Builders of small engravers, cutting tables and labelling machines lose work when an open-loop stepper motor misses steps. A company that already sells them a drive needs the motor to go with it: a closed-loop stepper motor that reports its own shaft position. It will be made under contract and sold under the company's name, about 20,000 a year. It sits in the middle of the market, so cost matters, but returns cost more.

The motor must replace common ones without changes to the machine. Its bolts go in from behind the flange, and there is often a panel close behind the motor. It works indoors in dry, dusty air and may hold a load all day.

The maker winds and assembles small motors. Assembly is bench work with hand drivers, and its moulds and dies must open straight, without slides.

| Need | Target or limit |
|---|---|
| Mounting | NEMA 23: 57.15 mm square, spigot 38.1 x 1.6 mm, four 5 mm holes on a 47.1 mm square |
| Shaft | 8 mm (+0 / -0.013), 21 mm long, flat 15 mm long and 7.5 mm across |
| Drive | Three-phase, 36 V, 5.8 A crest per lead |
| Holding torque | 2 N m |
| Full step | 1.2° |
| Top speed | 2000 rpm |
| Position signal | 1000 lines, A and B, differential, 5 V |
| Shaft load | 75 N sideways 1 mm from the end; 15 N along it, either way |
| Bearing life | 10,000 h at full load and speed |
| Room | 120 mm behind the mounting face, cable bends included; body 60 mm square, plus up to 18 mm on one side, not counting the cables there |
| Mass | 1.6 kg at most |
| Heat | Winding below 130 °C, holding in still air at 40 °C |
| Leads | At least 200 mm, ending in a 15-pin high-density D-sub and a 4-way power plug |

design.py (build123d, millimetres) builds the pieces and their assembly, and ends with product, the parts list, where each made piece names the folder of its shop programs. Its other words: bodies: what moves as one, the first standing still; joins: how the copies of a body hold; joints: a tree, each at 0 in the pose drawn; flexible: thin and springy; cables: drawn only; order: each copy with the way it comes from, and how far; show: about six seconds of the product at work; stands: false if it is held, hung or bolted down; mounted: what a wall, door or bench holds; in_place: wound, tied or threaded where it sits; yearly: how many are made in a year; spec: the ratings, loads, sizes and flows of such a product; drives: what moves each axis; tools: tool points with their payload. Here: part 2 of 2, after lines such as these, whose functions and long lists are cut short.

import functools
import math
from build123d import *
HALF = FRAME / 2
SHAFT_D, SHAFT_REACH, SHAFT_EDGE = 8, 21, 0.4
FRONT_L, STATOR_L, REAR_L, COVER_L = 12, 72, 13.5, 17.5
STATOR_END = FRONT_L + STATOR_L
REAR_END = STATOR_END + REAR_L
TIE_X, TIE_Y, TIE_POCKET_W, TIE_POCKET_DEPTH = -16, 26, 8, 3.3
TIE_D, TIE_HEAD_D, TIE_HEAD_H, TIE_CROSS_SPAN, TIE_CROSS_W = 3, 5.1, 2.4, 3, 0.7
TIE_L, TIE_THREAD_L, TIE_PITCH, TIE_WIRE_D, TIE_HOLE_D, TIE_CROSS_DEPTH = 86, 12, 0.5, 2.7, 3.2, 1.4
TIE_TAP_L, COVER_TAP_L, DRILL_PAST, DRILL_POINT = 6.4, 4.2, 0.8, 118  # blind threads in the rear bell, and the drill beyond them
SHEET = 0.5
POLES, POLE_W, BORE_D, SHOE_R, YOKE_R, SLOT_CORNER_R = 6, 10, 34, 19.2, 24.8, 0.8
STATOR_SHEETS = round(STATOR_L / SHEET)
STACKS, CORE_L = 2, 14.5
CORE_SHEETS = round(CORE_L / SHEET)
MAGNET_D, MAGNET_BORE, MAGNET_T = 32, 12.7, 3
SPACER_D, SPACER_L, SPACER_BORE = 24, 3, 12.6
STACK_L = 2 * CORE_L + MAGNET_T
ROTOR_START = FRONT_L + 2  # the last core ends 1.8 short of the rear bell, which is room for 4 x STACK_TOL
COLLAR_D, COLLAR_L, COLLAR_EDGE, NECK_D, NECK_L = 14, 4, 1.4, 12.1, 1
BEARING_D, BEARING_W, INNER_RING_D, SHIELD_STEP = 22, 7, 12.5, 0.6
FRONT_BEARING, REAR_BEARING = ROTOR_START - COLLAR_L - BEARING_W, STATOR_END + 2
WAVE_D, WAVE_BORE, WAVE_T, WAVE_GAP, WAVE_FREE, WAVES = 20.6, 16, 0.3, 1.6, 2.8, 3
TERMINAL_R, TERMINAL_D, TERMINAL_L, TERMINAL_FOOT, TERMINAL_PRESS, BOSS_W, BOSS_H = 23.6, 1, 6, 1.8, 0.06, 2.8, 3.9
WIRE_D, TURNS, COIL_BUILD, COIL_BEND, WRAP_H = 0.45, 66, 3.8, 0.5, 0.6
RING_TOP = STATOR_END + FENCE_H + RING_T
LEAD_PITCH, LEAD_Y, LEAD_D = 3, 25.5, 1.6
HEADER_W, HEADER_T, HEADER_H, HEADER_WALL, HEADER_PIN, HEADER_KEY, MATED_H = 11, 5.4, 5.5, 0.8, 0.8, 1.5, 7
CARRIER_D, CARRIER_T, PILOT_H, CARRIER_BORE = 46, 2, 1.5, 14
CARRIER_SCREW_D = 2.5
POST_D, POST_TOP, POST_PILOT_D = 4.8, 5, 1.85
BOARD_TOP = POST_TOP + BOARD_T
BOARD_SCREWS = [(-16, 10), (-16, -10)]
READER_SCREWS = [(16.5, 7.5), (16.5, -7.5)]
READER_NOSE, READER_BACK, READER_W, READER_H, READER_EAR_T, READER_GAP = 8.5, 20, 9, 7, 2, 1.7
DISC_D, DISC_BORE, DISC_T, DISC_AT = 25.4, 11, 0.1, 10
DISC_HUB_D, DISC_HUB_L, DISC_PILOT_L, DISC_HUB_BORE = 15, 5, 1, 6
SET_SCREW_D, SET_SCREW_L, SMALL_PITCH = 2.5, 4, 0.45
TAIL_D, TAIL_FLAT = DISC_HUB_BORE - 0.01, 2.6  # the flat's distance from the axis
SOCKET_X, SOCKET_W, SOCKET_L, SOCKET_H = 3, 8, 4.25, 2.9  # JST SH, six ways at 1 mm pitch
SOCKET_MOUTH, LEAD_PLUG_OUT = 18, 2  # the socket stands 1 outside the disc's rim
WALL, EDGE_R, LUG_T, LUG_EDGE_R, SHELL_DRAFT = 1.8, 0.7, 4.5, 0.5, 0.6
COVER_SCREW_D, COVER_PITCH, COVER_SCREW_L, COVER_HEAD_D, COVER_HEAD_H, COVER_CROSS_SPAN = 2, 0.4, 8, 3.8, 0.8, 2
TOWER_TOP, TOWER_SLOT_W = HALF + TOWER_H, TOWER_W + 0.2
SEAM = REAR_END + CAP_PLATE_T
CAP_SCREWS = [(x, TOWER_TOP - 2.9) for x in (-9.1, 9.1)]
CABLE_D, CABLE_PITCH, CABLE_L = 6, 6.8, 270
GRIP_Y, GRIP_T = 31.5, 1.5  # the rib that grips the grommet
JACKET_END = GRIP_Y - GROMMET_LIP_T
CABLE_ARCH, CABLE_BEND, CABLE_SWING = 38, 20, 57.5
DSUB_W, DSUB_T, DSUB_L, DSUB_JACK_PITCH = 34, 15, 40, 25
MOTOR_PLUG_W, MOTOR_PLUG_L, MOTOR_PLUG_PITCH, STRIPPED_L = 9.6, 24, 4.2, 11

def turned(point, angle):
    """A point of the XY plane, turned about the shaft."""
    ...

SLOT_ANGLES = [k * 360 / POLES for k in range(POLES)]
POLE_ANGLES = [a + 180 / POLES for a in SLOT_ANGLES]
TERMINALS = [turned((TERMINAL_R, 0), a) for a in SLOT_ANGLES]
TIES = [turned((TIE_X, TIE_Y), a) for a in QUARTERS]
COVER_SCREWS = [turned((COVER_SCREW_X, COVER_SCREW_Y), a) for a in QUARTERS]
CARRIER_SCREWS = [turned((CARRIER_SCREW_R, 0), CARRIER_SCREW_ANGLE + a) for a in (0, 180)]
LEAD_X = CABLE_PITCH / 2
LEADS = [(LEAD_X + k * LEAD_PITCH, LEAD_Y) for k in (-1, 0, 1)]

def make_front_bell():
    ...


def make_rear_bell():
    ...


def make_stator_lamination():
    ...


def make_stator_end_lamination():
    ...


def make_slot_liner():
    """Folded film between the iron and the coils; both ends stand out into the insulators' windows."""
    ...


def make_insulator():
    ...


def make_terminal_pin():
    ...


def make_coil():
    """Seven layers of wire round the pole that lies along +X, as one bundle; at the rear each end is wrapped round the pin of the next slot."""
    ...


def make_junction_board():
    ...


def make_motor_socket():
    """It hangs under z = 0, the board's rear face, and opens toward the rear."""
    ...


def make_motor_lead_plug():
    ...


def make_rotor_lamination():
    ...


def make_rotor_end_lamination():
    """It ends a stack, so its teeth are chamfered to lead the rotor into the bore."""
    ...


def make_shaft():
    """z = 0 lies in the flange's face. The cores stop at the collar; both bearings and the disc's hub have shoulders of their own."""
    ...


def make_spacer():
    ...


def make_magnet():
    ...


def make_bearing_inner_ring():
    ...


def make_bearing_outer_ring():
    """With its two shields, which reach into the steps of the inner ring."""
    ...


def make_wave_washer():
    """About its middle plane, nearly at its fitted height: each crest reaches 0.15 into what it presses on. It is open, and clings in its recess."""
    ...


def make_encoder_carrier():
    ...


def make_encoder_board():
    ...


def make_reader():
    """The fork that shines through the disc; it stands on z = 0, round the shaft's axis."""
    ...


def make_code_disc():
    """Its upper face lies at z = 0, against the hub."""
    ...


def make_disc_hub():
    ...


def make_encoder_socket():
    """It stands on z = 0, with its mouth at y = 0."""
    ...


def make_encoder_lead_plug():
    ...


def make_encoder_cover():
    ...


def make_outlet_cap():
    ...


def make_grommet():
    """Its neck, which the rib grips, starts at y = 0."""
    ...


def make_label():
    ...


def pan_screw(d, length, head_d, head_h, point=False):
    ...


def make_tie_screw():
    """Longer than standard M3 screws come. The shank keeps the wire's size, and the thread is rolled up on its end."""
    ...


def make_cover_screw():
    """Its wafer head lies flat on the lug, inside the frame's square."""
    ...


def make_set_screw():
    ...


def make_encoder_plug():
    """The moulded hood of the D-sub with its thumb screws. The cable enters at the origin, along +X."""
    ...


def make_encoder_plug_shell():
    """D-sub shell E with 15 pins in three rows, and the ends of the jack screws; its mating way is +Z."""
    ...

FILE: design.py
def make_motor_plug():
    """Four ways, keyed by two bevelled towers, with a latch. The cores enter at the origin, along +X."""
    with BuildPart() as plug:
        Box(MOTOR_PLUG_L - 10, MOTOR_PLUG_W, MOTOR_PLUG_W, align=(Align.MIN, Align.CENTER, Align.CENTER))
        # Finger ridge at the rear, and the guard under the latch
        with Locations((0, 0, MOTOR_PLUG_W / 2)):
            Box(1, MOTOR_PLUG_W, 1, align=(Align.MIN, Align.CENTER, Align.MIN))
            Box(12, 5, 0.8, align=(Align.MIN, Align.CENTER, Align.MIN))
        with BuildSketch(Plane.YZ.offset(MOTOR_PLUG_L - 10)) as towers:
            with GridLocations(MOTOR_PLUG_PITCH, MOTOR_PLUG_PITCH, 2, 2):
                Rectangle(3.6, 3.6)
            chamfer(towers.vertices().group_by(Axis.Y)[0].sort_by(Axis.X)[:2] + towers.vertices().group_by(Axis.Y)[2].sort_by(Axis.X)[2:], 0.8)
            with GridLocations(MOTOR_PLUG_PITCH, MOTOR_PLUG_PITCH, 2, 2):
                Rectangle(2, 2, mode=Mode.SUBTRACT)
        extrude(amount=10)
        with BuildSketch(Plane.XZ.offset(-1.7)):
            with Locations((0, MOTOR_PLUG_W / 2)):
                Polygon((11, 0), (13, 0), (13, 2), (20, 2), (20, 0.8), (22.5, 2), (22.5, 3.2), (6, 3.6), (6, 2.4), (11, 2.2), align=None)
        extrude(amount=3.4)
    return plug.part


# ---------------------------------------------------------------- assembly

AXIS_H = HALF
MOTOR = Location((0, 0, AXIS_H), (90, 0, 0))


def at(depth, x=0, y=0, turn=0):
    """The place of a piece so far behind the flange's face."""
    return MOTOR * Location((x, y, -depth), (0, 0, turn))


def behind(height, x=0, y=0):
    """The place of a piece that faces the rear, so far above the rear bell."""
    return at(REAR_END) * Rot(0, 180, 0) * Pos(x, y, height)


def spot(place):
    return [round(v, 3) for v in place.position]


def loose_cable(x, heading, run, plug_height):
    """The way of a cable, and the place of its plug. It rises from the tower, arches down behind the motor, and runs out level."""
    up, over, along = Vector(0, 0, 1), Vector(*turned((1, 0), CABLE_SWING)), Vector(*turned((1, 0), heading))
    mouth, foot = AXIS_H + TOWER_TOP, plug_height + CABLE_BEND
    rise = (CABLE_L - math.pi * (CABLE_ARCH + CABLE_BEND / 2) - (mouth - foot) - run) / 2
    top = Vector(x, SEAM, mouth + rise)
    crown = top + over * CABLE_ARCH
    low = Vector(top.X, top.Y, foot) + over * 2 * CABLE_ARCH
    landed = low + (along - up) * CABLE_BEND
    way = [(Vector(x, SEAM, AXIS_H + JACKET_END), up), (top, up), (crown + up * CABLE_ARCH, over), (crown + over * CABLE_ARCH, -up),
           (low, -up), (landed, along), (landed + along * run, along)]
    return [["frame", [round(v, 2) for v in p], [round(v, 3) for v in d]] for p, d in way], Location(way[-1][0], (0, 0, heading))


encoder_cable, ENCODER_PLUG = loose_cable(-CABLE_PITCH / 2, -90, 36, DSUB_W / 2)
motor_cable, MOTOR_PLUG = loose_cable(CABLE_PITCH / 2, -138, 10, MOTOR_PLUG_W / 2)
ENCODER_PLUG *= Rot(90, 0, 0)
MOTOR_PLUG *= Pos(STRIPPED_L, 0, 0)

# Each stack is a north core, a magnet and a south core, which is turned over on the same keyway. All magnets point the same way.
STACK_STARTS = [ROTOR_START + k * (STACK_L + SPACER_L) for k in range(STACKS)]
CORES = [place for depth in STACK_STARTS for place in (at(depth), at(depth + STACK_L) * Rot(180, 0, 0))]

if __name__ == "__main__":
    stator_sheet, rotor_sheet, rotor_end_sheet = make_stator_lamination(), make_rotor_lamination(), make_rotor_end_lamination()
    insulator, liner, terminal, coil, magnet = make_insulator(), make_slot_liner(), make_terminal_pin(), make_coil(), make_magnet()
    inner_ring, outer_ring, cover_screw = make_bearing_inner_ring(), make_bearing_outer_ring(), make_cover_screw()
    tie_screw, carrier_screw, cap_screw = make_tie_screw(), pan_screw(CARRIER_SCREW_D, 6, 5, 2.1), pan_screw(2.9, 13, 5.5, 2.4, point=True)
    board_screw, reader_screw = pan_screw(2.2, 6, 4.2, 1.8, point=True), pan_screw(2.2, 8, 4.2, 1.8, point=True)
    bearings = [at(depth + BEARING_W) for depth in (FRONT_BEARING, REAR_BEARING)]
    assembly = Compound(children=[
        at(0) * make_front_bell(),  # Front bell-1
        at(STATOR_END) * make_rear_bell(),  # Rear bell-1
        at(FRONT_L + SHEET) * make_stator_end_lamination(),  # Stator end lamination-1
        *[at(FRONT_L + k * SHEET) * stator_sheet for k in range(2, STATOR_SHEETS + 1)],  # Stator lamination
        *[at(FRONT_L + STATOR_L / 2, turn=a) * liner for a in SLOT_ANGLES],  # Slot liner
        at(FRONT_L) * insulator,  # Insulator-1
        at(STATOR_END) * Rot(0, 180, 0) * insulator,  # Insulator-2
        *[at(STATOR_END + TERMINAL_FOOT + TERMINAL_L, x, y) * terminal for x, y in TERMINALS],  # Terminal pin
        *[at(FRONT_L + STATOR_L / 2, turn=a) * coil for a in POLE_ANGLES],  # Coil
        at(RING_TOP) * make_junction_board(),  # Junction board-1
        at(RING_TOP, LEAD_X, LEAD_Y) * make_motor_socket(),  # Motor socket-1
        at(RING_TOP, LEAD_X, LEAD_Y) * make_motor_lead_plug(),  # Motor lead plug-1
        at(0) * make_shaft(),  # Shaft-1
        *[core * Pos(0, 0, -SHEET) * rotor_end_sheet for core in CORES],  # Rotor end lamination
        *[core * Pos(0, 0, -k * SHEET) * rotor_sheet for core in CORES for k in range(2, CORE_SHEETS + 1)],  # Rotor lamination
        *[at(depth + CORE_L + MAGNET_T) * magnet for depth in STACK_STARTS],  # Magnet
        at(STACK_STARTS[1]) * make_spacer(),  # Spacer-1
        *[place * inner_ring for place in bearings],  # Bearing inner ring
        *[place * outer_ring for place in bearings],  # Bearing outer ring
        at(FRONT_BEARING - WAVE_GAP / 2) * make_wave_washer(),  # Wave washer-1
        *[at(TIE_POCKET_DEPTH, x, y) * tie_screw for x, y in TIES],  # Tie screw
        behind(0) * make_encoder_carrier(),  # Encoder carrier-1
        *[behind(CARRIER_T, x, y) * carrier_screw for x, y in CARRIER_SCREWS],  # Carrier screw
        behind(DISC_AT) * Rot(0, 0, 90) * make_disc_hub(),  # Disc hub-1
        behind(DISC_AT) * make_code_disc(),  # Code disc-1
        behind(DISC_AT + DISC_HUB_L / 2, -TAIL_FLAT - SET_SCREW_L) * Rot(0, -90, 0) * make_set_screw(),  # Set screw-1
        behind(POST_TOP) * make_encoder_board(),  # Encoder board-1
        behind(BOARD_TOP) * make_reader(),  # Reader-1
        behind(BOARD_TOP, SOCKET_X, SOCKET_MOUTH) * make_encoder_socket(),  # Encoder socket-1
        behind(BOARD_TOP + SOCKET_H / 2, SOCKET_X, SOCKET_MOUTH) * make_encoder_lead_plug(),  # Encoder lead plug-1
        *[behind(BOARD_TOP, x, y) * board_screw for x, y in BOARD_SCREWS],  # Board screw
        *[behind(BOARD_TOP + READER_EAR_T, x, y) * reader_screw for x, y in READER_SCREWS],  # Reader screw
        at(REAR_END) * make_encoder_cover(),  # Encoder cover-1
        *[behind(LUG_T, -x, y) * cover_screw for x, y in COVER_SCREWS],  # Cover screw
        at(SEAM, 0, GRIP_Y) * make_grommet(),  # Grommet-1
        at(SEAM) * make_outlet_cap(),  # Outlet cap-1
        *[at(REAR_END, x, y) * cap_screw for x, y in CAP_SCREWS],  # Cap screw
        at(FRONT_L + STATOR_L / 2 + 1, -HALF) * Rot(0, -90, 0) * make_label(),  # Label-1
        ENCODER_PLUG * make_encoder_plug(),  # Encoder plug-1
        ENCODER_PLUG * Location((DSUB_L, 0, 0), (0, 90, 90)) * make_encoder_plug_shell(),  # Encoder plug shell-1
        MOTOR_PLUG * make_motor_plug(),  # Motor plug-1
    ])


def copies(name, count, first=1):
    return [f"{name}-{k}" for k in range(first, first + count)]


def steps(names, way, travel):
    return [{"put": [name], "from": way, "travel": travel} for name in names]


FRONT, REAR, TOP, LEFT, RIGHT = [0, -1, 0], [0, 1, 0], [0, 0, 1], [-1, 0, 0], [1, 0, 0]
STATOR_STACK = ["Stator end lamination-1", *copies("Stator lamination", STATOR_SHEETS - 1)]
CORE_STACKS = [[f"Rotor end lamination-{k + 1}", *copies("Rotor lamination", CORE_SHEETS - 1, k * (CORE_SHEETS - 1) + 1)] for k in range(len(CORES))]
ROTOR_SHEETS = [sheet for stack in CORE_STACKS for sheet in stack]
COILS, TERMINAL_PINS, MAGNET_RINGS = copies("Coil", POLES), copies("Terminal pin", POLES), copies("Magnet", STACKS)
CORE_COLOURS = ("blue", "brown", "black")

motor_leads = [{"d": LEAD_D, "finish": f"{colour} plastic", "through": [
    ["frame", spot(at(SEAM + 0.5, LEAD_X + (x - LEAD_X) * 0.6, JACKET_END)), [0, 0, -1]],
    ["frame", spot(at(RING_TOP + MATED_H, x, y)), FRONT]]}
    for (x, y), colour in zip(LEADS, CORE_COLOURS)]
stripped_cores = [{"d": LEAD_D, "finish": f"{colour} plastic", "through": [
    ["frame", spot(MOTOR_PLUG * Pos(along, y * spread / 2, z * spread / 2)), motor_cable[-1][2]] for along, spread in ((-STRIPPED_L, LEAD_D), (0, MOTOR_PLUG_PITCH))]}
    for (y, z), colour in zip(((-1, -1), (1, -1), (-1, 1)), CORE_COLOURS)]
encoder_wires = [{"d": 0.8, "finish": f"{colour} plastic", "through": [
    ["frame", spot(at(SEAM + (k % 2 - 0.5) * 1.4, -CABLE_PITCH / 2 - (k - 2.5) * 0.7, JACKET_END)), [0, 0, -1]],
    ["frame", spot(behind(BOARD_TOP + SOCKET_H / 2, SOCKET_X + k - 2.5, SOCKET_MOUTH + LEAD_PLUG_OUT)), [0, 0, -1]]]}
    for k, colour in enumerate(("black", "blue", "green", "yellow", "white", "red"))]

product = {
    "name": "Three-phase closed-loop stepper motor, NEMA 23, 2 N m",
    "yearly": 20000,
    "pieces": {
        "Front bell": {"folder": "front_bell", "material": "aluminium A380", "finish": "aluminium", "inside": "black paint"},
        "Rear bell": {"folder": "rear_bell", "material": "aluminium A380", "finish": "#2c2d31 paint",
                      "threads": [{"male": False, "d": TIE_D, "pitch": TIE_PITCH, "from": [x, y, 0], "to": [x, y, -TIE_TAP_L]} for x, y in TIES]},
        "Tie screw": {"folder": "tie_screw", "material": "cold-heading steel C10C", "finish": "zinc steel",
                      "threads": [{"male": True, "d": TIE_D, "pitch": TIE_PITCH, "from": [0, 0, TIE_THREAD_L - TIE_L], "to": [0, 0, -TIE_L]}]},
        # The strip for all four sheets is bought with its C-5 insulating coat on both faces
        "Stator lamination": {"folder": "stator_lamination", "material": "electrical steel M400-50A", "finish": "#26262a paint"},
        "Stator end lamination": {"folder": "stator_end_lamination", "material": "electrical steel M400-50A", "finish": "#26262a paint"},
        "Rotor lamination": {"folder": "rotor_lamination", "material": "electrical steel M400-50A", "finish": "steel"},
        "Rotor end lamination": {"folder": "rotor_end_lamination", "material": "electrical steel M400-50A", "finish": "steel"},
        "Slot liner": {"folder": "slot_liner", "material": "PET", "finish": "#e8e4d0 plastic", "flexible": True},
        "Insulator": {"folder": "insulator", "material": "PA6-GF30", "finish": "white plastic"},
        "Junction board": {"folder": "junction_board", "material": "FR4", "finish": "green plastic"},
        "Shaft": {"folder": "shaft", "material": "stainless steel 303", "finish": "stainless steel"},
        "Spacer": {"folder": "spacer", "material": "aluminium 6061-T6", "finish": "aluminium"},
        "Encoder carrier": {"folder": "encoder_carrier", "material": "PBT-GF30", "finish": "#1f8f92 plastic"},
        "Encoder board": {"folder": "encoder_board", "material": "FR4", "finish": "green plastic"},
        "Disc hub": {"folder": "disc_hub", "material": "brass C360", "finish": "brass"},
        "Encoder cover": {"folder": "encoder_cover", "material": "PA6-GF30", "finish": "#333f5c plastic"},
        "Outlet cap": {"folder": "outlet_cap", "material": "PA6-GF30", "finish": "#333f5c plastic"},
        # Only the wire is bought: the maker needle-winds it from pole to pole, wraps it round each pin between them, and varnishes it
        "Coil": {"bought": f"enamelled copper winding wire {WIRE_D}, class 180, 12 m for {TURNS} turns", "material": "copper", "finish": "copper", "grams": 17.1},
        "Terminal pin": {"bought": f"tinned brass bobbin pin {TERMINAL_D} x {TERMINAL_L}, knurled foot", "material": "brass", "finish": "nickel"},
        "Motor socket": {"bought": f"3-way keyed power connector, {LEAD_PITCH} pitch, 8 A, 125 C, upright header", "material": "PA6", "finish": "white plastic", "grams": 0.6},
        "Motor lead plug": {"bought": f"3-way keyed power connector, {LEAD_PITCH} pitch, 8 A, 125 C, crimp plug", "material": "PA6", "finish": "white plastic", "grams": 0.5},
        "Magnet": {"bought": f"NdFeB ring magnet N38SH {MAGNET_D} x {MAGNET_BORE} x {MAGNET_T}, axial grain, supplied unmagnetised", "material": "steel", "finish": "nickel", "grams": 15.3},
        # 608-2Z with C3 clearance: the journal's fit and the shaft's heat take 1 to 9 um of its 8 to 23
        "Bearing inner ring": {"bought": "BEARING 608"},
        "Bearing outer ring": {"bought": "BEARING 608"},
        "Wave washer": {"bought": f"gap-type wave washer {WAVE_BORE} x {WAVE_T} for bearing preload, clings in a bore of {WAVE_D}, {WAVE_FREE} free, 60 N at {WAVE_GAP}",
                        "material": "spring steel", "finish": "blackened steel", "flexible": True},
        "Code disc": {"bought": "code disc 25.4, 1000 lines at radius 11, electroformed nickel", "material": "steel", "finish": "nickel", "grams": 0.3},
        "Reader": {"bought": "transmissive optical encoder module, 2 channels, 1000 lines at radius 11, 5 V 20 mA", "material": "PC", "finish": "black plastic", "grams": 1.5},
        "Encoder socket": {"bought": "JST SH 6-way connector, socket SM06B-SRSS-TB", "material": "PA6", "finish": "white plastic", "grams": 0.1},
        "Encoder lead plug": {"bought": "JST SH 6-way connector, plug SHR-06V-S", "material": "PA6", "finish": "white plastic", "grams": 0.1},
        # The cables come with their plugs and with the grommet moulded on both jackets, so a pull ends at the rib
        "Grommet": {"bought": "twin strain-relief grommet, moulded on two 6 mm cables", "material": "TPE", "finish": "black rubber"},
        "Label": {"bought": "self-adhesive polyester label 40 x 15", "material": "PET", "finish": "white plastic"},
        "Encoder plug": {"bought": "D-sub HD15 plug with moulded hood", "material": "PVC", "finish": "black plastic", "grams": 18},
        "Encoder plug shell": {"bought": "D-sub HD15 plug with moulded hood", "material": "steel", "finish": "nickel", "grams": 4},
        "Motor plug": {"bought": "4-way latching power plug, 4.2 pitch, 9 A", "material": "PA6", "finish": "white plastic", "grams": 3},
        "Cover screw": {"bought": f"wafer-head screw M{COVER_SCREW_D}x{COVER_SCREW_L}, head {COVER_HEAD_D} x {COVER_HEAD_H}", "material": "steel", "finish": "blackened steel",
                        "threads": [{"male": True, "d": COVER_SCREW_D, "pitch": COVER_PITCH, "from": [0, 0, 0], "to": [0, 0, -COVER_SCREW_L]}]},
        "Carrier screw": {"bought": "ISO7045 M2.5x6"},
        "Cap screw": {"bought": "TAPPING 2.9x13", "finish": "blackened steel"},
        "Board screw": {"bought": "TAPPING 2.2x6"},
        "Reader screw": {"bought": "TAPPING 2.2x8"},
        "Set screw": {"bought": f"ISO4026 M{SET_SCREW_D}x{SET_SCREW_L}"},
    },
    "bodies": {
        "frame": ["Front bell-1"],
        "rotor": ["Shaft-1", *ROTOR_SHEETS, *MAGNET_RINGS, "Spacer-1", *copies("Bearing inner ring", 2), "Disc hub-1", "Code disc-1", "Set screw-1"],
    },
    "joins": [
        # The die interlocks each sheet with the last as it blanks it
        *[[a, b, "press"] for stack in (STATOR_STACK, *CORE_STACKS) for a, b in zip(stack, stack[1:])],
        # The keys clock the cores and take the torque. Epoxy fills their play, and cures with all four turned against one flank of the keyway.
        *[[sheet, "Shaft-1", "glue"] for sheet in ROTOR_SHEETS[math.ceil(NECK_L / SHEET):]],
        *[[MAGNET_RINGS[k // 2], stack[-1], "glue"] for k, stack in enumerate(CORE_STACKS)],
        *[["Spacer-1", stack[0], "glue"] for stack in CORE_STACKS[1:3]],
        *[[name, "Shaft-1", "press"] for name in copies("Bearing inner ring", 2)],
        # Retaining compound keeps the rear outer ring from creeping; a pull on the shaft ends at the step in the front bell without it
        ["Bearing outer ring-2", "Rear bell-1", "glue"],
        ["Wave washer-1", "Front bell-1", "press"],
        *[[pin, "Insulator-2", "press"] for pin in TERMINAL_PINS],
        *[[name, TERMINAL_PINS[(k + end) % POLES], "solder"] for k, name in enumerate(COILS) for end in (0, 1)],
        *[[name, "Junction board-1", "solder"] for name in (*TERMINAL_PINS, "Motor socket-1")],
        ["Motor lead plug-1", "Motor socket-1", "press"],  # a friction lock that is pulled by hand
        ["Code disc-1", "Disc hub-1", "glue"],
        ["Reader-1", "Encoder board-1", "solder"],
        ["Encoder socket-1", "Encoder board-1", "solder"],
        ["Encoder lead plug-1", "Encoder socket-1", "press"],  # a friction lock that is pulled by hand
        ["Label-1", STATOR_STACK[STATOR_SHEETS // 2], "glue"],  # it sticks to all the sheets under it
    ],
    "joints": [{"name": "shaft", "type": "hinge", "on": "frame", "moves": "rotor", "at": spot(at(0)), "axis": FRONT}],
    # Opposite coils lie in parallel: 0.65 ohm a branch of the delta, 2.5 mH a phase of the equivalent star, and copper in 30% of each slot.
    "drives": [{"joint": "shaft", "by": [STATOR_STACK[STATOR_SHEETS // 2], CORE_STACKS[2][1]], "rated": 2, "peak": 2, "speed": 12000, "brake": False}],
    "tools": [{"on": "Shaft-1", "at": spot(at(1 - SHAFT_REACH)), "payload_kg": 7.5}],
    # Motor rail: 36 V DC (18 to 48) through the drive in the machine's cabinet, which chops it to 5.8 A at the crest (4.1 A rms) a lead, and can give 8 A.
    #   It comes by the 4-way plug (1 V, 2 U, 3 W) and three cores of 0.75 mm2 to the socket on the junction board, which joins the six coils in delta.
    # Encoder rail: 5 V, under 100 mA, from the same drive. It comes by the D-sub (2 +5 V, 3 ground) to the encoder board's socket;
    #   the reader's two channels go back through the RS-422 driver (1 A+, 13 A-, 11 B+, 12 B-).
    # There is no brake, fan or earth wire: the green core is B-. The drive trips on overcurrent, and the machine's emergency stop cuts its supply.
    "cables": [
        {"d": CABLE_D, "finish": "black rubber", "through": encoder_cable},
        {"d": CABLE_D, "finish": "black rubber", "through": motor_cable},
        *motor_leads,
        *stripped_cores,
        *encoder_wires,
    ],
    # The stator is gauged for length, honed and painted as a stack. The rotor's tooth gaps are filled with resin, and it is ground on its shaft and washed.
    # Its magnets are still dead when it goes in: one pulse in a coil round the closed motor charges both, after the tie screws
    "order": [
        *steps(STATOR_STACK, REAR, 2),
        {"put": copies("Slot liner", POLES), "from": REAR, "travel": 80},
        *steps(["Insulator-1"], FRONT, 10),
        *steps(["Insulator-2"], REAR, 10),
        {"put": TERMINAL_PINS, "from": REAR, "travel": 8},
        *[{"put": [name], "in_place": "wound"} for name in COILS],
        {"group": "junction board", "steps": [{"put": ["Junction board-1"]}, *steps(["Motor socket-1"], REAR, 5)]},
        *steps(["@junction board"], REAR, 10),
        *steps(["Rear bell-1"], REAR, 15),
        *[{"group": f"core {k + 1}", "steps": steps(stack, FRONT if k % 2 else REAR, 2)} for k, stack in enumerate(CORE_STACKS)],
        {"group": "rotor", "steps": [
            {"put": ["Shaft-1"]},
            *steps(["@core 1", "Magnet-1", "@core 2", "Spacer-1", "@core 3", "Magnet-2", "@core 4"], REAR, 100),
            {"put": ["Bearing inner ring-1", "Bearing outer ring-1"], "from": FRONT, "travel": 35},
            {"put": ["Bearing inner ring-2", "Bearing outer ring-2"], "from": REAR, "travel": 30},
        ]},
        *steps(["@rotor"], FRONT, 115),
        {"group": "front bell", "steps": [{"put": ["Front bell-1"]}, *steps(["Wave washer-1"], REAR, 15)]},
        *steps(["@front bell"], FRONT, 40),
        {"put": copies("Tie screw", 4), "from": FRONT, "travel": TIE_L + 5},
        *steps(["Encoder carrier-1"], REAR, 20),
        {"put": copies("Carrier screw", 2), "from": REAR, "travel": 15},
        {"group": "disc", "steps": [{"put": ["Disc hub-1"]}, *steps(["Code disc-1"], FRONT, 5)]},
        *steps(["@disc"], REAR, 10),
        *steps(["Set screw-1"], RIGHT, 10),
        {"group": "encoder board", "steps": [{"put": ["Encoder board-1"]}, *steps(["Reader-1", "Encoder socket-1"], REAR, 8)]},
        *steps(["@encoder board"], LEFT, 45),
        {"put": [*copies("Board screw", 2), *copies("Reader screw", 2)], "from": REAR, "travel": 15},
        # Both cables come as one finished harness, which is plugged in only now
        *steps(["Encoder lead plug-1"], TOP, 6),
        *steps(["Motor lead plug-1"], REAR, 10),
        *steps(["Encoder cover-1"], REAR, 20),
        {"put": copies("Cover screw", 4), "from": REAR, "travel": 25},
        *steps(["Grommet-1"], FRONT, 12),
        {"put": ["Outlet cap-1"], "path": [[0, -7, 0.15], [0, 0, 20]]},
        {"put": copies("Cap screw", 2), "from": FRONT, "travel": 28},
        *steps(["Label-1"], LEFT, 5),
        {"put": ["Encoder plug-1", "Encoder plug shell-1"], "from": TOP, "travel": 20},
        *steps(["Motor plug-1"], TOP, 20),
    ],
    "show": [
        {"move": {"shaft": 90}, "seconds": 0.7},
        {"move": {"shaft": 180}, "seconds": 0.7},
        {"move": {"shaft": 270}, "seconds": 0.7},
        {"move": {"shaft": 1080}, "seconds": 2, "steady": True},
        {"move": {"shaft": 0}, "seconds": 2},
    ],
    "stands": False,
    "mounted": ["Front bell-1"],
    "spec": {
        "grams": 1560,
        "volts": 36,  # the drive's supply; a coil at rest has under 2 V
        "mates": [["Front bell-1", "NEMA 23"]],
        "loads": [{"on": "Shaft-1", "newtons": 75, "way": [0, 0, -1], "at": spot(at(1 - SHAFT_REACH))}, {"joint": "shaft", "newton_metres": 2}],
    },
}
